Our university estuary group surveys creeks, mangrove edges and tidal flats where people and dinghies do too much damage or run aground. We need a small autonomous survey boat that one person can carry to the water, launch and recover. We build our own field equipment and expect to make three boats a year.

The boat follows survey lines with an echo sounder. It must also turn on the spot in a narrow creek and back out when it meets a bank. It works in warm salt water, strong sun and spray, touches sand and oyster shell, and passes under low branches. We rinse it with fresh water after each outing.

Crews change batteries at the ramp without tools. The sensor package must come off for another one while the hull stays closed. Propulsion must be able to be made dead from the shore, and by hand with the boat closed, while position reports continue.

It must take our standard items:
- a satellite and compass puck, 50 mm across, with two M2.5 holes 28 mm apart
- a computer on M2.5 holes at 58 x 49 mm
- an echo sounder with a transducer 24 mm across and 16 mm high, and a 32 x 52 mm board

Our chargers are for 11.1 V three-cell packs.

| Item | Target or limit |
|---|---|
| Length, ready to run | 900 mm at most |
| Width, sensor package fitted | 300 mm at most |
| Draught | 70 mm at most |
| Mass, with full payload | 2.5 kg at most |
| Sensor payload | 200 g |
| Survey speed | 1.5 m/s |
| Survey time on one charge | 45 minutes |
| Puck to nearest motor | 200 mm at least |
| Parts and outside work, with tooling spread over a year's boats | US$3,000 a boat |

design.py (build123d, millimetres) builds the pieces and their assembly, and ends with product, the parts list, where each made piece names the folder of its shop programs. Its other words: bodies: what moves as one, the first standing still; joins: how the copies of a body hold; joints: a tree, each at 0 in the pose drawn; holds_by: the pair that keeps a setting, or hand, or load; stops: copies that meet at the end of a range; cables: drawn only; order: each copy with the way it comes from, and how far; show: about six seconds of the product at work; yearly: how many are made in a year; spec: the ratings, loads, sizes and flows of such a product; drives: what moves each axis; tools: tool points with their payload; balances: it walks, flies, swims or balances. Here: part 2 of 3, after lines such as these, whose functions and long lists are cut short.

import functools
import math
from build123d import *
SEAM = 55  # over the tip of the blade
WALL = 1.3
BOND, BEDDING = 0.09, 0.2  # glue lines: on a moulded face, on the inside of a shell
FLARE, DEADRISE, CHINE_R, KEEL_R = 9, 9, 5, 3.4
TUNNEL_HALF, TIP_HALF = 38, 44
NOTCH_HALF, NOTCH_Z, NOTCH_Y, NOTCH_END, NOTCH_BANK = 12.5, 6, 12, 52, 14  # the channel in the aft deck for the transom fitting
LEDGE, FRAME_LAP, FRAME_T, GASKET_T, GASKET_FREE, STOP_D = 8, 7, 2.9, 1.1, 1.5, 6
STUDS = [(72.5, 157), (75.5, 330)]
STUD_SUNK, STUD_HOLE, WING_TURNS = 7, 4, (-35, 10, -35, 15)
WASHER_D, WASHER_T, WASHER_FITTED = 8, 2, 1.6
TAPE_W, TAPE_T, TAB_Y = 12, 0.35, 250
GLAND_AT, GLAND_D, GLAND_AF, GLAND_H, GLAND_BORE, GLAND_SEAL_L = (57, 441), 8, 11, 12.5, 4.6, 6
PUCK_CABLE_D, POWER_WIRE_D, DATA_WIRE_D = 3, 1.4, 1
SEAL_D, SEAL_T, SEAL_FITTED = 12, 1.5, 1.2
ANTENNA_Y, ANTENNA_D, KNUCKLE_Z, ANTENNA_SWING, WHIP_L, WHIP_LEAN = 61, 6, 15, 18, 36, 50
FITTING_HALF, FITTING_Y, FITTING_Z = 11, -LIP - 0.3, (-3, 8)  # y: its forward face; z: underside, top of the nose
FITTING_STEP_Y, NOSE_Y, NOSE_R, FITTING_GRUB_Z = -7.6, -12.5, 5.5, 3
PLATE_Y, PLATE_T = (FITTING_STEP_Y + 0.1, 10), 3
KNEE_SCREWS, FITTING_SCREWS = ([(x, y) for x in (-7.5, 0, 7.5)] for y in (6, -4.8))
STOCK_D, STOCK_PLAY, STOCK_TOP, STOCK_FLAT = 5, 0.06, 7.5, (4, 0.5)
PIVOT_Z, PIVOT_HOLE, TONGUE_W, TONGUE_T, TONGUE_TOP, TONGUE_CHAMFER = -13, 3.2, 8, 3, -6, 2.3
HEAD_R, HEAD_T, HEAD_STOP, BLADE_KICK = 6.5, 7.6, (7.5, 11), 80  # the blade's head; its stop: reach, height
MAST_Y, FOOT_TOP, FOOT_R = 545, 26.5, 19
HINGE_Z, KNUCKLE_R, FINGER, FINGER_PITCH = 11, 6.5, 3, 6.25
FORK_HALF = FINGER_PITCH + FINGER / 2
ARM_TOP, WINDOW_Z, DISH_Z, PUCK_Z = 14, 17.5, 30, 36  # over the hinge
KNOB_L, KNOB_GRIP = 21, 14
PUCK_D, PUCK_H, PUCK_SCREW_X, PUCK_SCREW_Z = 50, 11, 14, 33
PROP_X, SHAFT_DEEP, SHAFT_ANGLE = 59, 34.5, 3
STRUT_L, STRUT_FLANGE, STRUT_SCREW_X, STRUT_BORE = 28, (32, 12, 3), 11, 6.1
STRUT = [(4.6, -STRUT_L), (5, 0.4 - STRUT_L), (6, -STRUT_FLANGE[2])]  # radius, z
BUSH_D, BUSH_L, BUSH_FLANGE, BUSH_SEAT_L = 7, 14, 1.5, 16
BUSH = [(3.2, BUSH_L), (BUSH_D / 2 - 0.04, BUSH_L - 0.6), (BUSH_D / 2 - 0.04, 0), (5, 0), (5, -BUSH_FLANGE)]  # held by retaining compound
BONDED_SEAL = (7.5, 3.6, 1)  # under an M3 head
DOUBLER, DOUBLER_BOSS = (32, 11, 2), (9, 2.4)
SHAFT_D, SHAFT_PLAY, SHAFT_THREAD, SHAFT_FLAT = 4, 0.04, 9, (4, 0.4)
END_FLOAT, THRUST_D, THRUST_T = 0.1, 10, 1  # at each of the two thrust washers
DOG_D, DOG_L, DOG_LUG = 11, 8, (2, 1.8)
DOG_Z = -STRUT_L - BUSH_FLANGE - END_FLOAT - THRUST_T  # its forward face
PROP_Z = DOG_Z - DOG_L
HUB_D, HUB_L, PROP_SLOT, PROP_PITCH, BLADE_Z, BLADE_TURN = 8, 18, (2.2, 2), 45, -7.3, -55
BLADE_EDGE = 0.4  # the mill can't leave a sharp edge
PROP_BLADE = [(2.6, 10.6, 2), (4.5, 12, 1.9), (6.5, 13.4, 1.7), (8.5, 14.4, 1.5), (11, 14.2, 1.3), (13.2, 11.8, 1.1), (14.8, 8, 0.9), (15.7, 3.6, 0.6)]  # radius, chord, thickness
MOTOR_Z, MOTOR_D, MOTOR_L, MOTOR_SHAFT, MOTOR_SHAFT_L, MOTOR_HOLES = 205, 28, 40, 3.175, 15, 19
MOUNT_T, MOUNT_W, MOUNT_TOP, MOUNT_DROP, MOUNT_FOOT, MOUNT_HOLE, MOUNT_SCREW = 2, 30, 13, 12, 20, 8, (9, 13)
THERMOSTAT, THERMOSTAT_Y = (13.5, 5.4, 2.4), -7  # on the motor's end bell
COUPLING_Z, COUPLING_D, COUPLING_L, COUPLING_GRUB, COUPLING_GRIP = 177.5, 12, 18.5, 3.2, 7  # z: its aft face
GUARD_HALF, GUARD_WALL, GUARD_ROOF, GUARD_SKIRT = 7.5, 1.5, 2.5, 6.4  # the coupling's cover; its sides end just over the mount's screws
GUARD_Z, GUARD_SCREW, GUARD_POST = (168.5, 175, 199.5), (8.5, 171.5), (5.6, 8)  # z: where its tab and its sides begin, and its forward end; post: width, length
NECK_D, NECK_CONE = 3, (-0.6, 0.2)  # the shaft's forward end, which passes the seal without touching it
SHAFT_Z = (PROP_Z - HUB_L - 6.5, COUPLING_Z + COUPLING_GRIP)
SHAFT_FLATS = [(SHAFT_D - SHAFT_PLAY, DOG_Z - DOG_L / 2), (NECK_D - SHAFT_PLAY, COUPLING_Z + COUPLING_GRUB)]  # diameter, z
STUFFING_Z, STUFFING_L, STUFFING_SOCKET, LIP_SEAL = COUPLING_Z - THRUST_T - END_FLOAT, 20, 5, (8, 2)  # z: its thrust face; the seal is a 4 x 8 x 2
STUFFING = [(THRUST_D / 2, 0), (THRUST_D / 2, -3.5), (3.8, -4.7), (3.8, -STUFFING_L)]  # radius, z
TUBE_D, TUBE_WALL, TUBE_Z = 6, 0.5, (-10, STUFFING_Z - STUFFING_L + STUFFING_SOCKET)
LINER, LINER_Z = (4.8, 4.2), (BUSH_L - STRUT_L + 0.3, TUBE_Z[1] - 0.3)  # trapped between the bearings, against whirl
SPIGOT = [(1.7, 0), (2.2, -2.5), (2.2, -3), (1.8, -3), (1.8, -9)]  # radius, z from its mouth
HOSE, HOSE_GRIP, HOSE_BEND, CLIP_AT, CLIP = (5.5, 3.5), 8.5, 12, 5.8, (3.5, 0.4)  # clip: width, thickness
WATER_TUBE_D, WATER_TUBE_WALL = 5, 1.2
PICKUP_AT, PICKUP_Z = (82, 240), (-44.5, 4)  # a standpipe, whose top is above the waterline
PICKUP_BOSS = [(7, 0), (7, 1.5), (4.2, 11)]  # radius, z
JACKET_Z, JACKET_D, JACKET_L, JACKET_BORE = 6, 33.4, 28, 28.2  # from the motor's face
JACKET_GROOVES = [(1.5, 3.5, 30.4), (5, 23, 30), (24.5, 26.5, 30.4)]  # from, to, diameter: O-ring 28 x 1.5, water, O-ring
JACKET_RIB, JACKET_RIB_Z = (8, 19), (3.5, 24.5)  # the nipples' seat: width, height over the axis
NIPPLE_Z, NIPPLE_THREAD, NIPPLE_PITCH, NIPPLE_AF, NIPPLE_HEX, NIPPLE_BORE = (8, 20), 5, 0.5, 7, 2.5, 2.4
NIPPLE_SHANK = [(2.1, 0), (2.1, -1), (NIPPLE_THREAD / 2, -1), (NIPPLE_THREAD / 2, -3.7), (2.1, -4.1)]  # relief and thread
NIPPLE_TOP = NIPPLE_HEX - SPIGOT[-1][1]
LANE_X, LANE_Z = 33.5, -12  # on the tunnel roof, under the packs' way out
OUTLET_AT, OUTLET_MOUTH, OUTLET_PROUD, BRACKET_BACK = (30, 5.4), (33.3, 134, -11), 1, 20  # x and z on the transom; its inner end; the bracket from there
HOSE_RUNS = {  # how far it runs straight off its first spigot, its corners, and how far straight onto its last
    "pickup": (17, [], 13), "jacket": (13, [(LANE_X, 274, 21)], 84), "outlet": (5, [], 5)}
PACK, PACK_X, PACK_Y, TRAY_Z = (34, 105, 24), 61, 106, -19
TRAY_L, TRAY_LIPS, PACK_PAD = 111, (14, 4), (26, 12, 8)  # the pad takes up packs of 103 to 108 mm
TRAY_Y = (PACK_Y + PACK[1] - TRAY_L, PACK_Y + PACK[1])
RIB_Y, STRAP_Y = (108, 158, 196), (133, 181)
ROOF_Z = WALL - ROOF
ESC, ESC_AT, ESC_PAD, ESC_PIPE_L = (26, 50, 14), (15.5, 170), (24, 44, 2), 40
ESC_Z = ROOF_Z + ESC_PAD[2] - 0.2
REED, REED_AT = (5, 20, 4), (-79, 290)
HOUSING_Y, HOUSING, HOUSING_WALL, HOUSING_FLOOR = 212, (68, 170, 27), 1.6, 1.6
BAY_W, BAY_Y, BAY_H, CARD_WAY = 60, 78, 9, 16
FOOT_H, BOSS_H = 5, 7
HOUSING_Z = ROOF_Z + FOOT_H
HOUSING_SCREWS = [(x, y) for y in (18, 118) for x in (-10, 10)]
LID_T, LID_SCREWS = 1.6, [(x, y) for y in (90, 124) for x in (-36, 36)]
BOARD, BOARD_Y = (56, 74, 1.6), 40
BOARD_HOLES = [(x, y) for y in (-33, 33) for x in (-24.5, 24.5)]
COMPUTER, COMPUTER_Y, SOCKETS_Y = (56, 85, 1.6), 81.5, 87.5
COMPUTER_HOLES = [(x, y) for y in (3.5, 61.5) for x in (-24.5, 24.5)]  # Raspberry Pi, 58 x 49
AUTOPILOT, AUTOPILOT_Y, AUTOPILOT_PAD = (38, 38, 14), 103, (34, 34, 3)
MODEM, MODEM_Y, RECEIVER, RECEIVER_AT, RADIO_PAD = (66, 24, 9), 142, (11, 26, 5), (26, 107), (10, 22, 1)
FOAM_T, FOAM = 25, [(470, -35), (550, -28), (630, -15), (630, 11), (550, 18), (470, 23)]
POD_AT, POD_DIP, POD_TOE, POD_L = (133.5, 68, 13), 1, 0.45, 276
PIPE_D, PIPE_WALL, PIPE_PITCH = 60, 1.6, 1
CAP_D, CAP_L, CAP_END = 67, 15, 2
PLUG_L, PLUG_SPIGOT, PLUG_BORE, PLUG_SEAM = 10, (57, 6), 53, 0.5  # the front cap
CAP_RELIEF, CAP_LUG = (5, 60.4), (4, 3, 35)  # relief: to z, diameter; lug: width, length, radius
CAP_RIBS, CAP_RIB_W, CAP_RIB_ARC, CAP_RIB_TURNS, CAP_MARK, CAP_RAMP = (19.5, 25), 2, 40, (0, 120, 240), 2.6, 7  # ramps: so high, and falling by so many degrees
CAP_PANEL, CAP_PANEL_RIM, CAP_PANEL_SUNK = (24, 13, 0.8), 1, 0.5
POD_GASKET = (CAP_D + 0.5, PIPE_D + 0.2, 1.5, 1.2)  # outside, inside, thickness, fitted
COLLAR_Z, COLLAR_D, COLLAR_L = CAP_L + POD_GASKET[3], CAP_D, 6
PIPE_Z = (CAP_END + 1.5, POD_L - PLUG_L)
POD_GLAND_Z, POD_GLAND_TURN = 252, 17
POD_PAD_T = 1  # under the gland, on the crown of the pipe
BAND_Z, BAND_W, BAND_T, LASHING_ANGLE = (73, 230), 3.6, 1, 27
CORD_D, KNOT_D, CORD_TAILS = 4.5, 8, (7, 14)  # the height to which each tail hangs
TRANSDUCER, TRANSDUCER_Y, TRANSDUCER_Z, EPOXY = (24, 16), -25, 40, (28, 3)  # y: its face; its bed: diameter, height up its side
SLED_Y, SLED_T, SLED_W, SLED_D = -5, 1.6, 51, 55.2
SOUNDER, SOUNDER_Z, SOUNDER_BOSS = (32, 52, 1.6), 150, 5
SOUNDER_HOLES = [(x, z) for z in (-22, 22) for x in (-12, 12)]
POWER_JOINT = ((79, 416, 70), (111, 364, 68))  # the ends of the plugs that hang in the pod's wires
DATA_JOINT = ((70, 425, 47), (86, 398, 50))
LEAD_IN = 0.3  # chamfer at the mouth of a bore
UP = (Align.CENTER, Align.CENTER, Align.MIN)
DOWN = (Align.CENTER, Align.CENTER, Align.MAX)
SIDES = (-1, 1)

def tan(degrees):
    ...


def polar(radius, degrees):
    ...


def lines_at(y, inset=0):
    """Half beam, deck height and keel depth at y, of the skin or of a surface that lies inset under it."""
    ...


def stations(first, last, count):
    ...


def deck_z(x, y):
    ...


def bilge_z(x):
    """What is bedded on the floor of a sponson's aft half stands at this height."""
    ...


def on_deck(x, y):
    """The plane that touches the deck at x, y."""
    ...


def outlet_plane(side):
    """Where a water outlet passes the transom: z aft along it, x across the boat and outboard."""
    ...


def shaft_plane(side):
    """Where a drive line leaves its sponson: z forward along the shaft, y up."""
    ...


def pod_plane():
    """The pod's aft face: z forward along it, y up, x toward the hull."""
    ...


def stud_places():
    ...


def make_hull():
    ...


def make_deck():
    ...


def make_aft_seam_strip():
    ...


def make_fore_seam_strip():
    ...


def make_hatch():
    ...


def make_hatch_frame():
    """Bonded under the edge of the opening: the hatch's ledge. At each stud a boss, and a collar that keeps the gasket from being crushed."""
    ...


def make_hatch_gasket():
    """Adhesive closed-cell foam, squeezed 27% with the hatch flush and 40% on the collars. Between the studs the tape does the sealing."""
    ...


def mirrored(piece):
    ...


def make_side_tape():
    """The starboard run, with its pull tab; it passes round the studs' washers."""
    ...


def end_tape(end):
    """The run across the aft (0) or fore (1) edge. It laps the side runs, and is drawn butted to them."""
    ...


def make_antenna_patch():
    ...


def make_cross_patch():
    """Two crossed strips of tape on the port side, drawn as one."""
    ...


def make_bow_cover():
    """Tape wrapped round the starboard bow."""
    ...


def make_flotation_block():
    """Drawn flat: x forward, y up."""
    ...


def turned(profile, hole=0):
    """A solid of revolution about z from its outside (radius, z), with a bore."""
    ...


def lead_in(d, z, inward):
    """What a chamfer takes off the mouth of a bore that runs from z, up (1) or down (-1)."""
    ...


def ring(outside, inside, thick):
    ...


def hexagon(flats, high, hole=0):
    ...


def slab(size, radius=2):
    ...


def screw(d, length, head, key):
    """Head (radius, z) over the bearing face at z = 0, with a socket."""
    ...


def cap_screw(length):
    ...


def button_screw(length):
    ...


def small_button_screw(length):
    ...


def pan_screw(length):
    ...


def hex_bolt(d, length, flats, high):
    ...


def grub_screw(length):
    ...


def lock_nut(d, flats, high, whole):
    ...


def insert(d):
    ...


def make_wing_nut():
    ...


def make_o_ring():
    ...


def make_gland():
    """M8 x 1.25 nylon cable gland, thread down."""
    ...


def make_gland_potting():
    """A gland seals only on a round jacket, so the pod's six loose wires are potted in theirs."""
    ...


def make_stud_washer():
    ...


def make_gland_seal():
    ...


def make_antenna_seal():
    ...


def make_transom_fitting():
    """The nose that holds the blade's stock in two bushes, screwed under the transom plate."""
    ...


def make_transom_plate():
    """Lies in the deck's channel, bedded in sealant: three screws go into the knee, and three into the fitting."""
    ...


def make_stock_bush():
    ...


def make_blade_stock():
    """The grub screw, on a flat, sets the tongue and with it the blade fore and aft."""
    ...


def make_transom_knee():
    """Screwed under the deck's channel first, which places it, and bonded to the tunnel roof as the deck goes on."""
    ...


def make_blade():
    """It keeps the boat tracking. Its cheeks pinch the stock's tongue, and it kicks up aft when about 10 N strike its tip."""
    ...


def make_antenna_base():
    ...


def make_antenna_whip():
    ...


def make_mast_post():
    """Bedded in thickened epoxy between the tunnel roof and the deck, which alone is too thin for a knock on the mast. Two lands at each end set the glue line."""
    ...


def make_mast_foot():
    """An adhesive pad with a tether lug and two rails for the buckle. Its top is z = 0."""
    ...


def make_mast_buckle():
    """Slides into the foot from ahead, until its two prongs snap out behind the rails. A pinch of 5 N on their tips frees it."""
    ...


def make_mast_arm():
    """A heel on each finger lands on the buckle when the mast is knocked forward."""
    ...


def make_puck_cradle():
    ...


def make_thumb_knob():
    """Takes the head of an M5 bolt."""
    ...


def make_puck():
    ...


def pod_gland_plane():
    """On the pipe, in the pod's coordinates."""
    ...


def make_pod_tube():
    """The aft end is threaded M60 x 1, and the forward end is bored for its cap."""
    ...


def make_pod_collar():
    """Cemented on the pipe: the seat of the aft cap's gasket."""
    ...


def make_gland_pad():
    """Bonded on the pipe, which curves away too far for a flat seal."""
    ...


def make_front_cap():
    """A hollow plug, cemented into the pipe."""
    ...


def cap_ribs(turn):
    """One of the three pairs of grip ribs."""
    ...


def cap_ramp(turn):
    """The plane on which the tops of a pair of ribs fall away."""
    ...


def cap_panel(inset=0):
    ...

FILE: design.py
def cap_rim():
    with BuildSketch() as rim:
        Circle(CAP_D / 2)
        with PolarLocations(CAP_LUG[2] - 2, 3, 15):
            RectangleRounded(4, CAP_LUG[0], 0.8)
    return rim.sketch


def make_aft_cap():
    """Screws onto the pipe, M60 x 1, against a flat gasket on the collar."""
    with BuildPart() as cap:
        Cylinder(CAP_D / 2, CAP_L, align=UP)
        extrude(cap_rim(), CAP_LUG[1], dir=(0, 0, 1))
        for turn in CAP_RIB_TURNS:
            with BuildPart():
                extrude(cap_ribs(turn), CAP_MARK, dir=(0, 0, -1))
                split(bisect_by=cap_ramp(turn))
        extrude(cap_panel(), CAP_PANEL[2], dir=(0, 0, -1))
        extrude(Pos(0, 0, -CAP_PANEL[2]) * cap_panel(CAP_PANEL_RIM), CAP_PANEL_SUNK, dir=(0, 0, 1), mode=Mode.SUBTRACT)
        add(turned([(CAP_RELIEF[1] / 2, CAP_END), (CAP_RELIEF[1] / 2, CAP_RELIEF[0]), (PIPE_D / 2, CAP_RELIEF[0]), (PIPE_D / 2, CAP_L)]), mode=Mode.SUBTRACT)
    return cap.part


def make_pod_gasket():
    return ring(*POD_GASKET[:3])


def band_outline(grow):
    """Round the pipe and the bight of a lashing, which lies on the x axis."""
    big, small, apart = PIPE_D / 2 + grow, CORD_D / 2 + grow, (PIPE_D + CORD_D) / 2
    angle = math.degrees(math.acos((big - small) / apart))
    (ax, ay), (bx, by) = polar(big, angle), polar(small, angle)
    with BuildSketch() as outline:
        with BuildLine():
            ThreePointArc((ax, ay), (-big, 0), (ax, -ay))
            Line((ax, -ay), (apart + bx, -by))
            ThreePointArc((apart + bx, -by), (apart + small, 0), (apart + bx, by))
            Line((apart + bx, by), (ax, ay))
        make_face()
    return outline.sketch


def make_pod_band():
    """A cable tie, drawn tight."""
    with BuildPart() as band:
        extrude(band_outline(BAND_T), BAND_W / 2, both=True)
        with Locations(Pos(PIPE_D / 2 + 4.2, 6.5) * Rot(0, 0, 21)):  # its head
            Box(4, 5, 5.5)
        extrude(band_outline(-0.1), BAND_W, both=True, mode=Mode.SUBTRACT)
    return band.part


def band_plane(end):
    return Plane(pod_plane().location * Pos(0, 0, BAND_Z[end]) * Rot(0, 0, LASHING_ANGLE))


def cord(points, radii):
    with BuildPart() as length:
        with BuildLine():
            FilletPolyline(*points, radius=radii)
        with BuildSketch(Plane(points[0], z_dir=points[1] - points[0])):
            Circle(CORD_D / 2)
        sweep()
    return length.part


def lashing(end):
    """A doubled cord, through a band of the pod and knotted round a hatch stud under its nut's wings. The pod floats by itself: the cord
    only tows it, and yields to waves. Its tail hangs between pod and hull as a fender. The knots are drawn as balls."""
    (x, y), band, r = STUDS[end], band_plane(end), CORD_D / 2
    stud, eye, bight, bends = Vector(x, y, deck_z(x, y) + TAPE_T + r), WASHER_D / 2 + r, CORD_D - 0.2, [5, 6, 10, 4, 3.6]
    hitch = band.from_local_coords((PIPE_D / 2 + CORD_D + 1.5, 0, -bight))
    middle = (stud + hitch + Vector(0, bight, 0)) / 2 + Vector(3.5, 2, 5)
    ahead = Vector(middle.X - x, middle.Y - y).normalized()
    across, knot = Vector(0, 0, 1).cross(ahead), stud - ahead * (eye + KNOT_D / 2) + Vector(0, 0, KNOT_D / 2 - r)
    aft, fore = ([knot + ahead + across * side * (r + 0.1) - Vector(0, 0, 1), *[stud + ahead * k + across * side * eye for k in (-3, 3)],
                  middle + across * side * (r + 0.3), *[band.from_local_coords((PIPE_D / 2 + r + k, 0, side * bight)) for k in (7.5, 0)]] for side in SIDES)
    half = lines_at(hitch.Y)[0]
    with BuildPart() as lashed:
        add(cord(aft + fore[::-1], bends + bends[::-1]))
        with Locations(knot):
            Sphere(KNOT_D / 2)
        with Locations(hitch):
            Sphere(KNOT_D / 2 - 0.5)
        add(cord([hitch, Vector(half - 0.6, hitch.Y - 1, 20), Vector(half + 0.8, hitch.Y - 1, CORD_TAILS[end])], 10))
    return lashed.part


def make_transducer_bed():
    """Epoxy, poured without voids between the transducer and the pipe's wall, through which it sounds."""
    face = Plane((0, TRANSDUCER_Y, TRANSDUCER_Z), z_dir=(0, 1, 0))
    with BuildPart() as bed:
        with Locations(face.offset(EPOXY[1])):
            Cylinder(EPOXY[0] / 2, 10, align=DOWN)
        with Locations(face):
            Cylinder(TRANSDUCER[0] / 2 + 0.02, TRANSDUCER[1], align=UP, mode=Mode.SUBTRACT)
        Cylinder(PIPE_D / 2 - PIPE_WALL - 0.02, POD_L, align=UP, mode=Mode.INTERSECT)
    return bed.part


def make_pod_sled():
    """Trapped between the caps. Its forward hoop straddles the gland's nut, and is open below to pass over the transducer."""
    aft, fore = CAP_END + 0.3, PIPE_Z[1] - PLUG_SPIGOT[1] - 0.3
    floor = Plane((0, SLED_Y, 0), (1, 0, 0), (0, 1, 0))
    with BuildPart() as sled:
        for z in (aft, POD_GLAND_Z - 1.5):
            with Locations((0, 0, z)):
                add(ring(SLED_D, SLED_D - 7, 3))
        with Locations(pod_gland_plane()):
            Box(10, GLAND_AF + 0.5, 20, mode=Mode.SUBTRACT)
        with Locations((0, -PIPE_D / 2, POD_GLAND_Z)):
            Box(EPOXY[0] + 4, PIPE_D / 2, 10, mode=Mode.SUBTRACT)
        with BuildSketch(floor):
            with Locations((0, -(aft + fore) / 2)):
                Rectangle(SLED_W, fore - aft)
            for z, length in ((38, 50), (95, 50), (SOUNDER_Z, 32), (213, 58)):
                with Locations((0, -z)):
                    RectangleRounded(SLED_W - 13, length, 6, mode=Mode.SUBTRACT)
        extrude(amount=-SLED_T)
        with Locations(floor):
            with Locations(*[(x, -SOUNDER_Z - z) for x, z in SOUNDER_HOLES]):
                Cylinder(2.8, SOUNDER_BOSS, align=UP)
                Cylinder(0.85, 12, mode=Mode.SUBTRACT)
    return sled.part


def make_sounder_board():
    with BuildPart() as board:
        add(slab(SOUNDER))
        with Locations((0, 2, SOUNDER[2])):
            Box(18, 20, 5, align=UP)
            with Locations((0, -24), (0, 20)):
                Box(14, 6, 7, align=UP)
        with Locations(*SOUNDER_HOLES):
            Cylinder(1.25, 10, mode=Mode.SUBTRACT)
    return board.part


def make_power_plug():
    """A mated pair, sealed and moulded on its leads."""
    length = math.dist(*POWER_JOINT)
    return turned([(1.8, 0), (3.5, 12), (3.5, length / 2 - 1), (3, length / 2), (3.5, length / 2 + 1), (3.5, length - 12), (1.8, length)])


def make_data_plug():
    length = math.dist(*DATA_JOINT)
    return turned([(1.7, 0), (2.6, 4), (2.6, length / 2 - 1), (2.2, length / 2), (2.6, length / 2 + 1), (2.6, length - 4), (1.7, length)])


# ---------------------------------------------------------------- drive line

def make_strut():
    length, wide, thick = STRUT_FLANGE
    with BuildPart() as strut:
        with BuildSketch():
            SlotOverall(length, wide + 1)
        extrude(amount=-thick)
        add(turned(STRUT))
        Cylinder(STRUT_BORE / 2, STRUT_L, align=DOWN, mode=Mode.SUBTRACT)
        add(turned([(BUSH_D / 2 + 0.3, -STRUT_L), (BUSH_D / 2, 0.3 - STRUT_L), (BUSH_D / 2, BUSH_SEAT_L - STRUT_L)]), mode=Mode.SUBTRACT)
        with Locations(*[(side * STRUT_SCREW_X, 0) for side in SIDES]):
            Cylinder(1.7, 10, mode=Mode.SUBTRACT)
    return strut.part


def make_strut_bush():
    with BuildPart() as bush:
        add(turned(BUSH, SHAFT_D))
        add([lead_in(SHAFT_D, BUSH_L, -1), lead_in(SHAFT_D, -BUSH_FLANGE, 1)], mode=Mode.SUBTRACT)
    return bush.part


def make_sponson_doubler():
    """Bonded inside the sponson's end. It holds the strut's nuts, which no spanner reaches once the deck is on."""
    with BuildPart() as doubler:
        with BuildSketch():
            SlotOverall(*DOUBLER[:2])
            Circle(TUBE_D / 2 + 0.1, mode=Mode.SUBTRACT)
        extrude(amount=DOUBLER[2])
        with Locations(*[(side * STRUT_SCREW_X, 0, DOUBLER[2]) for side in SIDES]):
            Cylinder(DOUBLER_BOSS[0] / 2, DOUBLER_BOSS[1], align=UP)
            Cylinder(1.7, 10, mode=Mode.SUBTRACT)
            add(hexagon(5.7, DOUBLER_BOSS[1]), mode=Mode.SUBTRACT)
    return doubler.part


def make_stuffing_tube():
    return ring(TUBE_D, TUBE_D - 2 * TUBE_WALL, TUBE_Z[1] - TUBE_Z[0])


def make_stuffing_box():
    """On the tube's forward end: a bearing, the seat of the lip seal, and the face that takes the thrust astern."""
    with BuildPart() as box:
        add(turned(STUFFING, SHAFT_D))
        Cylinder(LIP_SEAL[0] / 2, LIP_SEAL[1] + LEAD_IN, align=DOWN, mode=Mode.SUBTRACT)
        with Locations((0, 0, -STUFFING_L)):
            Cylinder(TUBE_D / 2 + 0.05, STUFFING_SOCKET, align=UP, mode=Mode.SUBTRACT)
        add([lead_in(LIP_SEAL[0], 0, -1), lead_in(SHAFT_D, STUFFING_SOCKET - STUFFING_L, 1)], mode=Mode.SUBTRACT)
    return box.part


def make_lip_seal():
    """Its lip points aft, to the water."""
    r, shaft, wide = LIP_SEAL[0] / 2 + 0.08, SHAFT_D / 2, LIP_SEAL[1]
    with BuildPart() as seal:
        with BuildSketch(Plane.XZ):
            Polygon((r, 0), (r, wide), (shaft + 0.3, wide), (shaft - 0.15, 0.5), (shaft + 0.2, 0.2), (shaft + 0.7, 0.3), (shaft + 0.8, 1.2), (r - 0.8, 1.2), (r - 0.7, 0), align=None)
        revolve()
    return seal.part


def shaft_profile():
    """Radius and z, from aft."""
    (aft, fore), r, neck = SHAFT_Z, (SHAFT_D - SHAFT_PLAY) / 2, (NECK_D - SHAFT_PLAY) / 2
    return [(1.5, aft), (SHAFT_D / 2, aft + 0.5), (SHAFT_D / 2, aft + SHAFT_THREAD), (r, aft + SHAFT_THREAD),
            (r, COUPLING_Z + NECK_CONE[0]), (neck, COUPLING_Z + NECK_CONE[1]), (neck, fore - 0.5), (neck - 0.5, fore)]


def make_propeller_shaft():
    """Solid, since it runs both ways: M4 for the propeller's nut, and a flat for each grub screw, whose ends keep the shaft in."""
    with BuildPart() as shaft:
        add(turned(shaft_profile()))
        with Locations(*[(0, d / 2 - SHAFT_FLAT[1] + 1, z) for d, z in SHAFT_FLATS]):
            Box(6, 2, SHAFT_FLAT[0], mode=Mode.SUBTRACT)
    return shaft.part


def make_coupling():
    """A beam coupling, which keeps the thrust off the motor's bearings. Its helical cut is drawn as slots."""
    r = COUPLING_D / 2
    with BuildPart() as coupling:
        add(turned([(r - 0.3, 0), (r, 0.3), (r, COUPLING_L - 0.3), (r - 0.3, COUPLING_L)], NECK_D))
        with Locations((0, 0, COUPLING_GRIP + 0.5)):
            Cylinder(MOTOR_SHAFT / 2 + 0.01, COUPLING_L, align=UP, mode=Mode.SUBTRACT)
        add([lead_in(NECK_D, 0, 1), lead_in(MOTOR_SHAFT + 0.02, COUPLING_L, -1)], mode=Mode.SUBTRACT)
        with Locations(*[(0, 3 * (-1) ** k, z) for k, z in enumerate(stations(COUPLING_GRIP, COUPLING_L - COUPLING_GRIP, 3))]):
            Box(COUPLING_D, COUPLING_D, 0.4, mode=Mode.SUBTRACT)
        with Locations(*[Plane((0, 0, z), z_dir=(0, 1, 0)) for z in (COUPLING_GRUB, COUPLING_L - COUPLING_GRUB)]):
            Cylinder(1.5, COUPLING_D, align=UP, mode=Mode.SUBTRACT)
    return coupling.part


def make_coupling_cover():
    """Keeps hands off a coupling while packs are changed. Its tab is screwed to two posts of the bed."""
    tab, first, last = GUARD_Z
    with BuildPart() as cover:
        with Locations((0, GUARD_HALF + GUARD_ROOF, first)):
            Box(2 * (GUARD_HALF + GUARD_WALL), GUARD_HALF + GUARD_ROOF + GUARD_SKIRT, last - first, align=(Align.CENTER, Align.MAX, Align.MIN))
        with Locations((0, GUARD_HALF, first)):
            Box(2 * GUARD_HALF, 30, last - first, align=(Align.CENTER, Align.MAX, Align.MIN), mode=Mode.SUBTRACT)
        with Locations((0, GUARD_HALF, tab)):
            Box(2 * GUARD_SCREW[0] + GUARD_POST[0], GUARD_ROOF, first - tab + 2, align=(Align.CENTER, Align.MIN, Align.MIN))
        with Locations(*[(side * GUARD_SCREW[0], GUARD_HALF, GUARD_SCREW[1]) for side in SIDES]):
            Cylinder(1.25, 10, rotation=(90, 0, 0), mode=Mode.SUBTRACT)
    return cover.part


def make_thrust_washer():
    return ring(THRUST_D, SHAFT_D + 0.2, THRUST_T)


def make_drive_dog():
    with BuildPart() as dog:
        add(turned([(DOG_D / 2, -DOG_L - DOG_LUG[1]), (DOG_D / 2, -0.3), (DOG_D / 2 - 0.3, 0)], SHAFT_D))
        add(lead_in(SHAFT_D, 0, -1), mode=Mode.SUBTRACT)
        with Locations(*[(0, side * (5 + DOG_LUG[0] / 2), -DOG_L) for side in SIDES]):
            Box(20, 10, 5, align=DOWN, mode=Mode.SUBTRACT)
        with Locations(Plane((0, 0, -DOG_L / 2), z_dir=(0, 1, 0))):
            Cylinder(1.5, DOG_D, align=UP, mode=Mode.SUBTRACT)
    return dog.part


def make_port_propeller():
    """Left-handed: two blades of even pitch on a hub that is slotted for the dog."""
    with BuildPart() as blade:
        for radius, chord, thick in PROP_BLADE:
            pitch_angle = math.degrees(math.atan2(PROP_PITCH, 2 * math.pi * radius))
            with BuildSketch(Plane((radius, 0, BLADE_Z), (0, *polar(1, -pitch_angle)), (1, 0, 0))):
                with BuildLine():
                    for side in SIDES:
                        back = ThreePointArc((side * chord / 2, side * BLADE_EDGE / 2), (0, side * thick / 2), (-side * chord / 2, side * BLADE_EDGE / 2))
                        Line(back @ 1, (-side * chord / 2, -side * BLADE_EDGE / 2))
                make_face()
        loft()
    with BuildPart() as prop:
        Cylinder(HUB_D / 2, HUB_L, align=DOWN)
        with PolarLocations(0, 2, BLADE_TURN):
            add(blade.part)
        Cylinder(SHAFT_D / 2, HUB_L, align=DOWN, mode=Mode.SUBTRACT)
        add(lead_in(SHAFT_D, 0, -1), mode=Mode.SUBTRACT)
        Box(HUB_D + 1, PROP_SLOT[0], PROP_SLOT[1], align=DOWN, mode=Mode.SUBTRACT)
    return prop.part


def make_starboard_propeller():
    return mirrored(make_port_propeller())


def make_motor_stator():
    """The can with its end bells, windings and two ball bearings. The face is z = 0."""
    with BuildPart() as stator:
        add(turned([(MOUNT_HOLE / 2 - 0.15, -1.5), (MOUNT_HOLE / 2 - 0.15, 0), (MOTOR_D / 2 - 0.6, 0), (MOTOR_D / 2, 0.6), (MOTOR_D / 2, MOTOR_L - 1), (MOTOR_D / 2 - 1, MOTOR_L)], MOTOR_SHAFT + 0.05))
        add(turned([(6, 6), (6, MOTOR_L - 6)]), mode=Mode.SUBTRACT)
        with PolarLocations(MOTOR_HOLES / 2, 2):
            Cylinder(1.5, 5.5, align=UP, mode=Mode.SUBTRACT)
    return stator.part


def make_motor_rotor():
    r = MOTOR_SHAFT / 2
    with BuildPart() as rotor:
        add(turned([(r - 0.3, -MOTOR_SHAFT_L), (r, 0.3 - MOTOR_SHAFT_L), (r, 6.1), (5.6, 6.1), (5.6, MOTOR_L - 6.1), (r, MOTOR_L - 6.1), (r, MOTOR_L - 0.5)]))
        with Locations((0, r + 0.6, -MOTOR_SHAFT_L)):
            Box(6, 2, 10, align=UP, mode=Mode.SUBTRACT)
    return rotor.part


def make_motor_mount():
    """The motor bears on z = 0; its face has two M3 holes 19 mm apart."""
    t = MOUNT_T
    with BuildPart() as mount:
        with BuildSketch(Plane.YZ) as side:
            Polygon((MOUNT_TOP, 0), (-MOUNT_DROP, 0), (-MOUNT_DROP, -MOUNT_FOOT), (t - MOUNT_DROP, -MOUNT_FOOT), (t - MOUNT_DROP, -t), (MOUNT_TOP, -t), align=None)
            fillet(side.vertices().sort_by_distance((-MOUNT_DROP, 0, 0))[0], 2 * t)
            fillet(side.vertices().sort_by_distance((t - MOUNT_DROP, -t, 0))[0], t)
        extrude(amount=MOUNT_W / 2, both=True)
        fillet(mount.edges().filter_by(Axis.Z).group_by(Axis.Y)[-1], 8)
        Cylinder(MOUNT_HOLE / 2, 10, mode=Mode.SUBTRACT)
        with PolarLocations(MOTOR_HOLES / 2, 2):
            Cylinder(1.7, 10, mode=Mode.SUBTRACT)
        with Locations(*[(side * MOUNT_SCREW[0], -MOUNT_DROP, -MOUNT_SCREW[1]) for side in SIDES]):
            Cylinder(1.7, 10, rotation=(90, 0, 0), mode=Mode.SUBTRACT)
    return mount.part


def make_starboard_bed():
    """Bonded to the sponson's floor: two rails, three ribs that carry the stuffing tube and the battery tray, the motor's pad, and two posts for the coupling's cover."""
    shaft, inboard, outboard = shaft_plane(1), PROP_X - MOUNT_W / 2 + 1, PROP_X + MOUNT_W / 2
    with BuildPart() as bed:
        with BuildSketch(Plane.XZ.offset(-RIB_Y[0])):
            for x in (inboard, outboard - 5):
                Polygon((x, -50), (x + 5, -50), (x + 5, bilge_z(x + 5) + 2.2), (x, bilge_z(x) + 2.2), align=None)
        extrude(amount=RIB_Y[0] - 236)
        with Locations(*[((inboard + outboard) / 2, y, TRAY_Z - 1) for y in RIB_Y]):
            Box(outboard - inboard, 2, 30, align=DOWN)
        with Locations((PACK_X, sum(TRAY_Y) / 2, TRAY_Z)):
            Box(PACK[0], TRAY_L + 4, 1.6, align=DOWN)
        for y, side, high in zip(TRAY_Y, SIDES, TRAY_LIPS):
            with Locations((PACK_X, y + side, TRAY_Z)):
                Box(PACK[0], 2, high, align=UP)
        with Locations(shaft):
            with Locations((0, -MOUNT_DROP, MOTOR_Z - MOUNT_FOOT / 2 - 1)):
                Box(MOUNT_W - 1, 12, MOUNT_FOOT - 2, align=(Align.CENTER, Align.MAX, Align.CENTER))
            with Locations(*[(side * GUARD_SCREW[0], GUARD_HALF, GUARD_SCREW[1] - 1) for side in SIDES]):  # they run into the tray's lip
                Box(GUARD_POST[0], 30, GUARD_POST[1], align=(Align.CENTER, Align.MAX, Align.CENTER))
            with Locations(*[(side * GUARD_SCREW[0], GUARD_HALF, GUARD_SCREW[1]) for side in SIDES]):
                Cylinder(0.85, 14, rotation=(90, 0, 0), mode=Mode.SUBTRACT)
            with Locations(*[(side * MOUNT_SCREW[0], -MOUNT_DROP, MOTOR_Z - MOUNT_SCREW[1]) for side in SIDES]):
                Cylinder(2, 30, rotation=(90, 0, 0), mode=Mode.SUBTRACT)
            Cylinder(TUBE_D / 2 + 0.15, TUBE_Z[1], align=UP, mode=Mode.SUBTRACT)
        split(bisect_by=Plane((PROP_X, 0, bilge_z(PROP_X)), z_dir=(-tan(DEADRISE), 0, 1)))
    return bed.part


def make_port_bed():
    return mirrored(make_starboard_bed())


# ---------------------------------------------------------------- cooling

def spigot(mouth):
    """Radius and z of a barbed end whose mouth lies at that z."""
    return [(r, mouth + z) for r, z in SPIGOT]


def water_tube(first, mouth):
    """Drawn aluminium tube with a barb turned on one end."""
    r = WATER_TUBE_D / 2
    return turned([*spigot(mouth), (r, mouth + SPIGOT[-1][1]), (r, first)], WATER_TUBE_D - 2 * WATER_TUBE_WALL)


def make_water_pickup():
    """Its foot is cut to face forward."""
    with BuildPart() as pickup:
        add(water_tube(-WATER_TUBE_D, PICKUP_Z[1] - PICKUP_Z[0]))
        split(bisect_by=Plane((0, 0, 0), z_dir=(0, -1, 1)))
    return pickup.part


def make_pickup_boss():
    """Bonded round a pickup on the sponson's floor, which alone would let it tear out on a shoal."""
    with BuildPart() as boss:
        with Locations(Rot(0, -DEADRISE, 0)):
            add(turned(PICKUP_BOSS[:2]))
        with Locations((0, 0, 1)):
            add(turned([(PICKUP_BOSS[1][0] - 1.5, 0), PICKUP_BOSS[2]]))
        Cylinder(WATER_TUBE_D / 2 + 0.1, 30, mode=Mode.SUBTRACT)
    return boss.part


def outlet_length():
    """From the transom to its inner mouth."""
    return (outlet_plane(1).origin - Vector(OUTLET_MOUTH)).length


def make_water_outlet():
    """A straight tube from the transom to under the hatch, bonded at both ends."""
    return water_tube(-OUTLET_PROUD, outlet_length())


def make_outlet_bracket():
    """Set astride an outlet once that is in, and bonded to it and to the tunnel roof. Its foot is z = 0."""
    tube = outlet_plane(1).offset(BRACKET_BACK - outlet_length())
    astride = Plane((0, 0, tube.origin.Z - ROOF_Z), (1, 0, 0), (0, tube.z_dir.Y, tube.z_dir.Z))
    with BuildPart() as bracket:
        with BuildSketch(astride):
            with Locations((0, -5)):
                SlotCenterToCenter(10, WATER_TUBE_D + 3.4, rotation=90)
                SlotCenterToCenter(10, WATER_TUBE_D + 0.3, rotation=90, mode=Mode.SUBTRACT)
        extrude(amount=4, both=True)
        split(bisect_by=Plane.XY)
    return bracket.part


def jacket_outline():
    """Round the jacket and the rib that the nipples screw into."""
    (x, y), (wide, high) = polar(JACKET_D / 2, 50), JACKET_RIB
    with BuildSketch() as outline:
        with BuildLine():
            Polyline((x, y), (wide / 2, high), (-wide / 2, high), (-x, y))
            ThreePointArc((-x, y), (0, -JACKET_D / 2), (x, y))
        make_face()
    return outline.sketch


def make_cooling_jacket():
    r, (low, high) = JACKET_BORE / 2, JACKET_RIB_Z
    with BuildPart() as jacket:
        add(turned([(JACKET_D / 2, 0), (JACKET_D / 2, JACKET_L - 0.5), (JACKET_D / 2 - 0.5, JACKET_L)]))
        extrude(Pos(0, 0, low) * jacket_outline(), high - low, dir=(0, 0, 1))
        add(turned([(r, 0), (r, JACKET_L - 0.5), (r + 0.3, JACKET_L)]), mode=Mode.SUBTRACT)
        for first, last, d in JACKET_GROOVES:
            add(turned([(d / 2, first), (d / 2, last)]), mode=Mode.SUBTRACT)
        with Locations(*[Plane((0, 0, z), z_dir=(0, 1, 0)) for z in NIPPLE_Z]):
            Cylinder(NIPPLE_THREAD / 2, JACKET_D, align=UP, mode=Mode.SUBTRACT)
    return jacket.part

def make_hose_nipple():
    """M5 x 0.5, screwed into the jacket with thread sealant."""
    with BuildPart() as nipple:
        add(turned([*spigot(NIPPLE_TOP), *NIPPLE_SHANK], NIPPLE_BORE))
        add(hexagon(NIPPLE_AF, NIPPLE_HEX, NIPPLE_BORE))
    return nipple.part


def hose(n, run):
    """A cooling hose of side n, pushed over two barbs."""
    (first, last), (off, corners, onto) = map(Plane, spigots(n)[run]), HOSE_RUNS[run]
    with BuildPart() as part:
        with BuildLine():
            FilletPolyline(first.offset(-HOSE_GRIP).origin, first.offset(off).origin, *[Vector(SIDES[n] * x, y, SEAM + z) for x, y, z in corners],
                           last.offset(onto).origin, last.offset(-HOSE_GRIP).origin, radius=HOSE_BEND)
        with BuildSketch(first.offset(-HOSE_GRIP)):
            Circle(HOSE[0] / 2)
            Circle(HOSE[1] / 2, mode=Mode.SUBTRACT)
        sweep()
    return part.part


def make_hose_clip():
    """A spring band with two ears; it squeezes the hose behind the barb."""
    r, (wide, thick) = HOSE[0] / 2 - 0.15, CLIP
    with BuildPart() as clip:
        with BuildSketch():
            Circle(r + thick)
            for side in SIDES:
                Rectangle(r + 3.2, thick, rotation=side * 22, align=(Align.MIN, Align.CENTER))
            Circle(r, mode=Mode.SUBTRACT)
        extrude(amount=wide / 2, both=True)
    return clip.part


# ---------------------------------------------------------------- batteries and electronics

def make_battery_strap():
    """Round a pack and the tray under it."""
    with BuildPart() as strap:
        with BuildSketch(Plane.XZ):
            with Locations((0, (PACK[2] - 1.6) / 2)):
                RectangleRounded(PACK[0] + 2, PACK[2] + 3.6, 1)
                Rectangle(PACK[0], PACK[2] + 1.6, mode=Mode.SUBTRACT)
        extrude(amount=6, both=True)
    return strap.part


def make_speed_controller():
    """Potted, with a barbed cooling pipe along one edge of its heat plate."""
    pipe, end = Pos(LANE_X - ESC_AT[0], 0, LANE_Z - ESC_Z) * Rot(90, 0, 0), spigot(ESC_PIPE_L / 2)
    with BuildPart() as controller:
        add(slab(ESC))
        with Locations((0, 0, ESC[2])):
            with GridLocations(4, 0, 6, 1):
                Box(1.6, ESC[1] - 8, 1.5, align=DOWN, mode=Mode.SUBTRACT)
        with Locations(pipe):
            add(turned([*end, *[(r, -z) for r, z in end[::-1]]]))
            with Locations((-2, 0)):
                Box(9, 5, 2 * end[-1][1])
            Cylinder(NIPPLE_BORE / 2, ESC_PIPE_L, mode=Mode.SUBTRACT)
    return controller.part


def make_pack_pad():
    return slab(PACK_PAD)


def make_controller_pad():
    return slab(ESC_PAD)


def make_autopilot_pad():
    return slab(AUTOPILOT_PAD)


def make_radio_pad():
    return slab(RADIO_PAD)


def make_housing_foot():
    """Bonded to the tunnel roof, with an insert."""
    return turned([(8, 0), (8, 1.5), (5, FOOT_H)], 4)


def board_screws():
    return [(x, y + BOARD_Y) for x, y in BOARD_HOLES] + [(x, y + COMPUTER_Y) for x, y in COMPUTER_HOLES]


def make_housing():
    """A low bay aft for the distribution board, and a covered one for the computer."""
    wide, long, high = HOUSING
    wall = HOUSING_WALL
    with BuildPart() as housing:
        for across, first, top in ((BAY_W, 0, BAY_H), (wide, BAY_Y, high)):
            with Locations((0, (first + long) / 2)):
                add(slab((across, long - first, top), 3))
        for across, first, last in ((BAY_W, wall, BAY_Y), (wide, BAY_Y + wall, long - wall)):
            with Locations((0, (first + last) / 2, HOUSING_FLOOR)):
                add(slab((across - 2 * wall, last - first, high), 1.4), mode=Mode.SUBTRACT)
        with Locations(*board_screws()):
            Cylinder(3.75, BOSS_H, align=UP)
        with Locations(*LID_SCREWS):
            Cylinder(3.75, high, align=UP)
        with Locations(*[(x, y, BOSS_H) for x, y in board_screws()], *[(x, y, high) for x, y in LID_SCREWS]):
            Cylinder(1.75, 5.5, align=DOWN, mode=Mode.SUBTRACT)
        with Locations(*HOUSING_SCREWS):
            Cylinder(1.7, 10, mode=Mode.SUBTRACT)
        with Locations((0, 48), (0, 98), (0, 146)):  # drains
            add(slab((34, 26, HOUSING_FLOOR), 6), mode=Mode.SUBTRACT)
        with Locations((0, BAY_Y + 1, 15)):  # cable way
            Box(44, 6, high, align=UP, mode=Mode.SUBTRACT)
        with Locations((0, BAY_Y + 1, HOUSING_FLOOR)):  # the computer's memory card
            Box(CARD_WAY, 6, high, align=UP, mode=Mode.SUBTRACT)
        with Locations((0, long - 1, BOSS_H + 1)):  # the computer's sockets
            Box(COMPUTER[0] - 2, 6, high, align=UP, mode=Mode.SUBTRACT)
        with Locations(*[(0, y, 11) for y in (100, 107, 114, 134, 141, 148, 155)]):  # vents
            Box(wide + 2, 4, 12, align=UP, mode=Mode.SUBTRACT)
    return housing.part


def make_housing_lid():
    with BuildPart() as lid:
        with BuildSketch():
            with Locations((0, (BAY_Y + HOUSING[1]) / 2)):
                RectangleRounded(HOUSING[0], HOUSING[1] - BAY_Y, 3)
            with Locations(*LID_SCREWS):
                Circle(3.75)
                Circle(1.45, mode=Mode.SUBTRACT)
            with Locations((0, 126), (0, 160)):
                SlotOverall(44, 4, mode=Mode.SUBTRACT)
        extrude(amount=LID_T)
    return lid.part


def make_power_board():
    with BuildPart() as board:
        add(slab(BOARD))
        with Locations(*BOARD_HOLES):
            Cylinder(1.35, 10, mode=Mode.SUBTRACT)
    return board.part


def make_computer():
    with BuildPart() as computer:
        with Locations((0, COMPUTER[1] / 2)):
            add(slab(COMPUTER, 3))
        with Locations((0, 0, COMPUTER[2])):
            for x, y, size in ((-17.7, SOCKETS_Y - 10.5, (16, 21, 13.5)), *[(x, SOCKETS_Y - 8.5, (13.2, 17, 15.5)) for x in (1, 19)], (-24.5, 32.5, (5, 51, 8.5)),
                               (24.3, 11.2, (7.4, 9, 3.2)), (24.5, 26, (7, 7, 3)), (24.5, 39.5, (7, 7, 3)), (23, 54, (15, 7, 6)), (-4.5, 29, (15, 15, 2.4)), (-4.5, 46, (14, 10, 1))):
                with Locations((x, y)):  # network, USB, header, supply, video, audio, processor, memory
                    Box(*size, align=UP)
        with Locations((0, 5)):  # the card, which stands 2.5 mm over the edge
            Box(12, 15, 1.5, align=DOWN)
        with Locations(*COMPUTER_HOLES):
            Cylinder(1.35, 10, mode=Mode.SUBTRACT)
    return computer.part


def make_heat_sink():
    with BuildPart() as sink:
        Box(14, 14, 8, align=UP)
        with Locations((0, 0, 8)):
            with GridLocations(2.6, 0, 5, 1):
                Box(1.6, 14, 6, align=DOWN, mode=Mode.SUBTRACT)
    return sink.part


def make_autopilot():
    with BuildPart() as autopilot:
        add(slab(AUTOPILOT, 4))
        chamfer(autopilot.faces().sort_by(Axis.Z)[-1].edges(), 1.5)
        with Locations((0, 0, 5)):  # three keyed sockets in each side
            with PolarLocations(AUTOPILOT[0] / 2, 4):
                with GridLocations(0, 10, 1, 3):
                    Box(2, 8, 4, mode=Mode.SUBTRACT)
    return autopilot.part


# ---------------------------------------------------------------- places

BOAT = Pos(0, 0, SEAM)
DRIVES = [BOAT * shaft_plane(side).location for side in SIDES]  # port first, in every pair
STRUT_SEATS = [drive * Pos(side * STRUT_SCREW_X, 0, -STRUT_FLANGE[2]) * Rot(180, 0, 0) for drive in DRIVES for side in SIDES]
MOTORS = [drive * Pos(0, 0, MOTOR_Z) for drive in DRIVES]
COUPLINGS = [drive * Pos(0, 0, COUPLING_Z) for drive in DRIVES]
STUFFING_BOXES = [drive * Pos(0, 0, STUFFING_Z) for drive in DRIVES]
THERMOSTATS = [motor * Pos(0, THERMOSTAT_Y, MOTOR_L) for motor in MOTORS]
JACKETS = [motor * Pos(0, 0, JACKET_Z) for motor in MOTORS]
MOUNT_SEATS = [motor * Pos(side * MOUNT_SCREW[0], -MOUNT_DROP, -MOUNT_SCREW[1]) * Rot(-90, 0, 0) for motor in MOTORS for side in SIDES]
NIPPLES = [jacket * Pos(0, JACKET_RIB[1], z) * Rot(-90, 0, 0) for jacket in JACKETS for z in NIPPLE_Z]
ESCS = [BOAT * Pos(side * ESC_AT[0], ESC_AT[1], ESC_Z) for side in SIDES]
REED_SEAT = BOAT * on_deck(*REED_AT).location * Pos(0, 0, -WALL - FRAME_T - BOND - REED[2])
PACKS = [BOAT * Pos(side * PACK_X, PACK_Y + PACK[1] / 2, TRAY_Z) for side in SIDES]
BOX = BOAT * Pos(0, HOUSING_Y, HOUSING_Z)
LID = BOX * Pos(0, 0, HOUSING[2])
POWER_BOARD = BOX * Pos(0, BOARD_Y, BOSS_H)
PI = BOX * Pos(0, COMPUTER_Y, BOSS_H)
PILOT = LID * Pos(0, AUTOPILOT_Y, LID_T + AUTOPILOT_PAD[2])
STUD_SEATS = [BOAT * Pos(x, y, deck_z(x, y)) for x, y in stud_places()]
POD = BOAT * pod_plane().location
SLED = POD * Pos(0, SLED_Y, 0) * Rot(-90, 0, 0)
TRANSDUCER_SEAT = POD * Pos(0, TRANSDUCER_Y, TRANSDUCER_Z) * Rot(-90, 0, 0)
SOUNDER_SEAT = SLED * Pos(0, -SOUNDER_Z, SOUNDER_BOSS)
DECK_GLANDS = [BOAT * on_deck(side * GLAND_AT[0], GLAND_AT[1]).location * Pos(0, 0, SEAL_FITTED) for side in SIDES]  # at their shoulders
POD_GLAND = POD * pod_gland_plane().location * Pos(0, 0, POD_PAD_T + SEAL_FITTED)
ANTENNA = BOAT * on_deck(0, ANTENNA_Y).location * Rot(0, 0, ANTENNA_SWING)
KNUCKLE = ANTENNA * Pos(0, 0, SEAL_FITTED + KNUCKLE_Z)
OUTLETS = [BOAT * outlet_plane(side).reverse().location for side in SIDES]  # z inward
STOCK = BOAT * Pos(0, NOSE_Y, 0)
PIVOT = STOCK * Pos(0, 0, PIVOT_Z)
PICKUPS = [BOAT * Pos(side * PICKUP_AT[0], PICKUP_AT[1], 0) for side in SIDES]
MAST = BOAT * Pos(0, MAST_Y, FOOT_TOP)
HINGE = MAST * Pos(0, 0, HINGE_Z)
KNOB = HINGE * Pos(FORK_HALF, 0, 0) * Rot(0, 90, 0)
POWER_PLUG, DATA_PLUG = (BOAT * Plane(a, Vector(0, 0, 1).cross(Vector(b) - Vector(a)).cross(Vector(b) - Vector(a)), Vector(b) - Vector(a)).location for a, b in (POWER_JOINT, DATA_JOINT))


def at(place, x=0, y=0, z=0):
    """A point of a place, in the product's frame."""
    return [round(v, 3) for v in (place * Pos(x, y, z)).position]


def way(place, x=0, y=0, z=1):
    """A direction of a place, in the product's frame."""
    return [round(v, 5) for v in (place * Pos(x, y, z)).position - place.position]


def spigots(n):
    """The mouths that each hose of side n joins, with z out of them."""
    aft, fore = (BOAT * Pos(SIDES[n] * LANE_X, ESC_AT[1] + end * ESC_PIPE_L / 2, LANE_Z) * Rot(-90 * end, 0, 0) for end in SIDES)
    inlet, outlet = (nipple * Pos(0, 0, NIPPLE_TOP) for nipple in NIPPLES[2 * n:2 * n + 2])
    return {"pickup": (PICKUPS[n] * Pos(0, 0, PICKUP_Z[1]), inlet), "jacket": (outlet, fore), "outlet": (aft, OUTLETS[n] * Pos(0, 0, outlet_length()))}


def clip_places():
    """Two on each hose, in the order of the flow, with their ears outboard."""
    return [Plane(mouth.offset(-CLIP_AT).origin, mouth.z_dir.cross(Vector(side, 0, 0)).cross(mouth.z_dir), mouth.z_dir).location
            for n, side in enumerate(SIDES) for ends_on in spigots(n).values() for mouth in map(Plane, ends_on)]


if __name__ == "__main__":
    side_tape, bow_cover = make_side_tape(), make_bow_cover()
    gland, gland_seal, gland_nut = make_gland(), make_gland_seal(), hexagon(GLAND_AF, 3.5, GLAND_D)
    insert_m3, insert_m25, radio_pad = insert(3), insert(2.5), make_radio_pad()
    aft_strip, fore_strip, hose_clip = make_aft_seam_strip(), make_fore_seam_strip(), make_hose_clip()
    pipe_inside = math.sqrt((PIPE_D / 2 - PIPE_WALL) ** 2 - (GLAND_AF / 2) ** 2) - PIPE_D / 2 - POD_PAD_T - SEAL_FITTED
    gland_mouth = Pos(0, 0, GLAND_H - GLAND_SEAL_L - 1)
    coupling_grubs = [(SHAFT_FLATS[1][0], COUPLING_GRUB), (MOTOR_SHAFT, COUPLING_L - COUPLING_GRUB)]
    assembly = Compound(children=[
        BOAT * make_hull(),  # Hull-1
        BOAT * make_deck(),  # Deck-1
        *[BOAT * Rot(0, turn, 0) * aft_strip for turn in (180, 0)],  # Aft seam strip
        *[BOAT * Rot(0, turn, 0) * fore_strip for turn in (180, 0)],  # Fore seam strip
        BOAT * make_hatch(),  # Hatch-1
        BOAT * make_hatch_frame(),  # Hatch frame-1
        BOAT * make_hatch_gasket(),  # Hatch gasket-1
        *[seat * Pos(0, 0, -STUD_SUNK) * Rot(180, 0, 0) * hex_bolt(3, 25, 5.5, 2) for seat in STUD_SEATS],  # Hatch stud
        *[seat * Pos(0, 0, WASHER_FITTED - WASHER_T + 0.1) * make_stud_washer() for seat in STUD_SEATS],  # Stud washer
        *[seat * Pos(0, 0, WASHER_FITTED) * Rot(0, 0, WING_TURNS[k]) * make_wing_nut() for k, seat in enumerate(STUD_SEATS)],  # Wing nut
        BOAT * mirrored(side_tape),  # Port tape-1
        BOAT * side_tape,  # Starboard tape-1
        BOAT * end_tape(0),  # Aft tape-1
        BOAT * end_tape(1),  # Fore tape-1
        BOAT * make_cross_patch(),  # Cross patch-1
        BOAT * make_antenna_patch(),  # Antenna patch-1
        BOAT * mirrored(bow_cover),  # Port bow cover-1
        BOAT * bow_cover,  # Starboard bow cover-1
        *[BOAT * Pos(side * (TUNNEL_HALF + WALL + FOAM_T / 2 - 0.2), 0, 0) * Rot(0, -3 * side, 0) * Plane.YZ.offset(-FOAM_T / 2).location * make_flotation_block() for side in SIDES],  # Flotation block

        BOAT * make_transom_fitting(),  # Transom fitting-1
        BOAT * Pos(0, 0, NOTCH_Z) * make_transom_plate(),  # Transom plate-1
        BOAT * make_transom_knee(),  # Transom knee-1
        *[BOAT * Pos(x, y, NOTCH_Z - WALL) * insert_m25 for x, y in KNEE_SCREWS],  # Knee insert
        *[BOAT * Pos(x, y, NOTCH_Z + PLATE_T) * small_button_screw(8) for x, y in KNEE_SCREWS + FITTING_SCREWS],  # Fitting screw
        *[STOCK * Pos(0, 0, z) * Rot(turn, 0, 0) * make_stock_bush() for z, turn in zip(FITTING_Z, (180, 0))],  # Stock bush
        STOCK * make_blade_stock(),  # Blade stock-1
        STOCK * Pos(0, STOCK_FLAT[1] - (STOCK_D - STOCK_PLAY) / 2 - 4, FITTING_GRUB_Z) * Rot(90, 0, 0) * grub_screw(4),  # Blade grub screw-1
        STOCK * make_blade(),  # Blade-1
        PIVOT * Pos(HEAD_T / 2, 0, 0) * Rot(0, 90, 0) * button_screw(12),  # Pivot screw-1
        PIVOT * Pos(-HEAD_T / 2, 0, 0) * Rot(0, -90, 0) * lock_nut(3, 5.5, 2.4, 4),  # Pivot nut-1

        *[outlet * make_water_outlet() for outlet in OUTLETS],  # Water outlet
        *[BOAT * Pos(*at(outlet, z=outlet_length() - BRACKET_BACK)[:2], ROOF_Z) * make_outlet_bracket() for outlet in OUTLETS],  # Outlet bracket
        *[pickup * Pos(0, 0, PICKUP_Z[0]) * make_water_pickup() for pickup in PICKUPS],  # Water pickup
        *[pickup * Pos(0, 0, bilge_z(PICKUP_AT[0])) * Rot(0, 0, turn) * make_pickup_boss() for pickup, turn in zip(PICKUPS, (180, 0))],  # Pickup boss
        hose(0, "pickup"),  # Port pickup hose-1
        hose(0, "jacket"),  # Port jacket hose-1
        hose(0, "outlet"),  # Port outlet hose-1
        hose(1, "pickup"),  # Starboard pickup hose-1
        hose(1, "jacket"),  # Starboard jacket hose-1
        hose(1, "outlet"),  # Starboard outlet hose-1
        *[place * hose_clip for place in clip_places()],  # Hose clip

        ANTENNA * Pos(0, 0, SEAL_FITTED) * make_antenna_base(),  # Antenna base-1
        KNUCKLE * Rot(WHIP_LEAN, 0, 0) * make_antenna_whip(),  # Antenna whip-1
        *[ANTENNA * Pos(0, 0, z) * make_antenna_seal() for z in (SEAL_FITTED - SEAL_T, -WALL - SEAL_FITTED)],  # Antenna seal
        ANTENNA * Pos(0, 0, -WALL - SEAL_FITTED - 3) * hexagon(8, 3, ANTENNA_D),  # Antenna nut-1
        *[place * gland for place in (*DECK_GLANDS, POD_GLAND)],  # Cable gland
        *[place * Pos(0, 0, z) * gland_seal for z in (-SEAL_T, -WALL - 2 * SEAL_FITTED) for place in DECK_GLANDS],  # Gland seal
        POD_GLAND * Pos(0, 0, -SEAL_T) * gland_seal,  # Gland seal-5
        POD * pod_gland_plane().location * make_gland_pad(),  # Gland pad-1
        *[place * Pos(0, 0, -WALL - 2 * SEAL_FITTED - 3.5) * gland_nut for place in DECK_GLANDS],  # Gland nut
        POD_GLAND * Pos(0, 0, pipe_inside - 3.5) * gland_nut,  # Gland nut-3
        DECK_GLANDS[0] * gland_mouth * ring(GLAND_BORE + 0.4, PUCK_CABLE_D, GLAND_SEAL_L),  # Gland insert-1
        *[place * gland_mouth * make_gland_potting() for place in (DECK_GLANDS[1], POD_GLAND)],  # Gland potting

        BOAT * make_mast_post(),  # Mast post-1
        MAST * make_mast_foot(),  # Mast foot-1
        MAST * make_mast_buckle(),  # Mast buckle-1
        HINGE * make_mast_arm(),  # Mast arm-1
        HINGE * Pos(0, 0, ARM_TOP + 1.5) * insert_m3,  # Mast insert-1
        HINGE * make_puck_cradle(),  # Puck cradle-1
        HINGE * Pos(0, 0, WINDOW_Z) * button_screw(6),  # Cradle screw-1
        HINGE * Pos(0, 0, PUCK_Z) * make_puck(),  # Navigation puck-1
        *[HINGE * Pos(side * PUCK_SCREW_X, 0, PUCK_SCREW_Z) * Rot(180, 0, 0) * pan_screw(6) for side in SIDES],  # Puck screw
        KNOB * make_thumb_knob(),  # Thumb knob-1
        KNOB * Pos(0, 0, KNOB_GRIP) * hex_bolt(5, 35, 8, 3.5),  # Thumb bolt-1
        HINGE * Plane((-FORK_HALF, 0, 0), (0, 1, 0), (-1, 0, 0)).location * hexagon(8, 4.7, 5),  # Mast nut-1

        POD * make_pod_tube(),  # Pod tube-1
        POD * Pos(0, 0, POD_L) * Rot(180, 0, 0) * make_front_cap(),  # Front cap-1
        POD * make_aft_cap(),  # Aft cap-1
        POD * Pos(0, 0, COLLAR_Z) * make_pod_collar(),  # Pod collar-1
        POD * Pos(0, 0, COLLAR_Z - POD_GASKET[2]) * make_pod_gasket(),  # Pod gasket-1
        POD * make_pod_sled(),  # Pod sled-1
        TRANSDUCER_SEAT * turned([(TRANSDUCER[0] / 2, 0), (TRANSDUCER[0] / 2, TRANSDUCER[1] - 1), (TRANSDUCER[0] / 2 - 1, TRANSDUCER[1])]),  # Sonar transducer-1
        POD * make_transducer_bed(),  # Transducer bed-1
        SOUNDER_SEAT * make_sounder_board(),  # Sounder board-1
        *[SOUNDER_SEAT * Pos(x, y, SOUNDER[2]) * screw(2.2, 6.5, [(2.1, 0), (2.1, 1), (1.4, 1.8)], 1.5) for x, y in SOUNDER_HOLES],  # Sounder screw
        BOAT * lashing(0),  # Aft lashing-1
        BOAT * lashing(1),  # Fore lashing-1
        *[BOAT * band_plane(end).location * make_pod_band() for end in (0, 1)],  # Pod band
        POWER_PLUG * make_power_plug(),  # Pod power plug-1
        DATA_PLUG * make_data_plug(),  # Pod data plug-1

        BOAT * make_port_bed(),  # Port bed-1
        BOAT * make_starboard_bed(),  # Starboard bed-1
        *[seat * insert_m3 for seat in MOUNT_SEATS],  # Bed insert
        *[drive * Pos(0, 0, WALL + BEDDING) * make_sponson_doubler() for drive in DRIVES],  # Sponson doubler
        *[drive * Pos(0, 0, TUBE_Z[0]) * make_stuffing_tube() for drive in DRIVES],  # Stuffing tube
        *[drive * Pos(0, 0, LINER_Z[0]) * ring(*LINER, LINER_Z[1] - LINER_Z[0]) for drive in DRIVES],  # Liner
        *[box * make_stuffing_box() for box in STUFFING_BOXES],  # Stuffing box
        *[box * Pos(0, 0, -LIP_SEAL[1] - LEAD_IN) * make_lip_seal() for box in STUFFING_BOXES],  # Shaft seal
        *[drive * make_strut() for drive in DRIVES],  # Strut
        *[drive * Pos(0, 0, -STRUT_L) * make_strut_bush() for drive in DRIVES],  # Strut bush
        *[seat * ring(*BONDED_SEAL) for seat in STRUT_SEATS],  # Strut screw seal
        *[seat * Pos(0, 0, BONDED_SEAL[2]) * cap_screw(12) for seat in STRUT_SEATS],  # Strut screw
        *[drive * Pos(side * STRUT_SCREW_X, 0, WALL + BEDDING + DOUBLER[2]) * lock_nut(3, 5.5, 2.4, 4) for drive in DRIVES for side in SIDES],  # Strut nut
        *[motor * make_motor_stator() for motor in MOTORS],  # Motor stator
        *[motor * make_motor_rotor() for motor in MOTORS],  # Motor rotor
        *[seat * slab(THERMOSTAT, 1) for seat in THERMOSTATS],  # Motor thermostat
        *[motor * make_motor_mount() for motor in MOTORS],  # Motor mount
        *[motor * Pos(side * MOTOR_HOLES / 2, 0, -MOUNT_T) * Rot(180, 0, 0) * cap_screw(6) for motor in MOTORS for side in SIDES],  # Motor screw
        *[seat * Pos(0, 0, MOUNT_T) * cap_screw(6) for seat in MOUNT_SEATS],  # Mount screw
        *[jacket * make_cooling_jacket() for jacket in JACKETS],  # Cooling jacket
        *[jacket * Pos(0, 0, (first + last) / 2) * make_o_ring() for jacket in JACKETS for first, last, _ in JACKET_GROOVES[::2]],  # Jacket O-ring
        *[nipple * make_hose_nipple() for nipple in NIPPLES],  # Hose nipple
        *[coupling * make_coupling() for coupling in COUPLINGS],  # Coupling
        *[coupling * Pos(0, d / 2 - SHAFT_FLAT[1] + 5, z) * Rot(-90, 0, 0) * grub_screw(5) for coupling in COUPLINGS for d, z in coupling_grubs],  # Coupling grub screw
        *[drive * make_coupling_cover() for drive in DRIVES],  # Coupling cover
        *[drive * Pos(side * GUARD_SCREW[0], GUARD_HALF + GUARD_ROOF, GUARD_SCREW[1]) * Rot(-90, 0, 0) * screw(2.2, 6.5, [(2.1, 0), (2.1, 1), (1.4, 1.8)], 1.5) for drive in DRIVES for side in SIDES],  # Cover screw
        *[drive * make_propeller_shaft() for drive in DRIVES],  # Propeller shaft
        *[drive * Pos(0, 0, z) * make_thrust_washer() for drive in DRIVES for z in (DOG_Z, COUPLING_Z - THRUST_T)],  # Thrust washer
        *[drive * Pos(0, 0, DOG_Z) * make_drive_dog() for drive in DRIVES],  # Drive dog
        *[drive * Pos(0, (SHAFT_D - SHAFT_PLAY) / 2 - SHAFT_FLAT[1] + 4, DOG_Z - DOG_L / 2) * Rot(-90, 0, 0) * grub_screw(4) for drive in DRIVES],  # Dog grub screw
        DRIVES[0] * Pos(0, 0, PROP_Z) * make_port_propeller(),  # Port propeller-1
        DRIVES[1] * Pos(0, 0, PROP_Z) * make_starboard_propeller(),  # Starboard propeller-1
        *[drive * Pos(0, 0, PROP_Z - HUB_L) * Rot(180, 0, 0) * lock_nut(4, 7, 3.2, 5) for drive in DRIVES],  # Propeller nut

        *[pack * slab(PACK, 3) for pack in PACKS],  # Battery pack
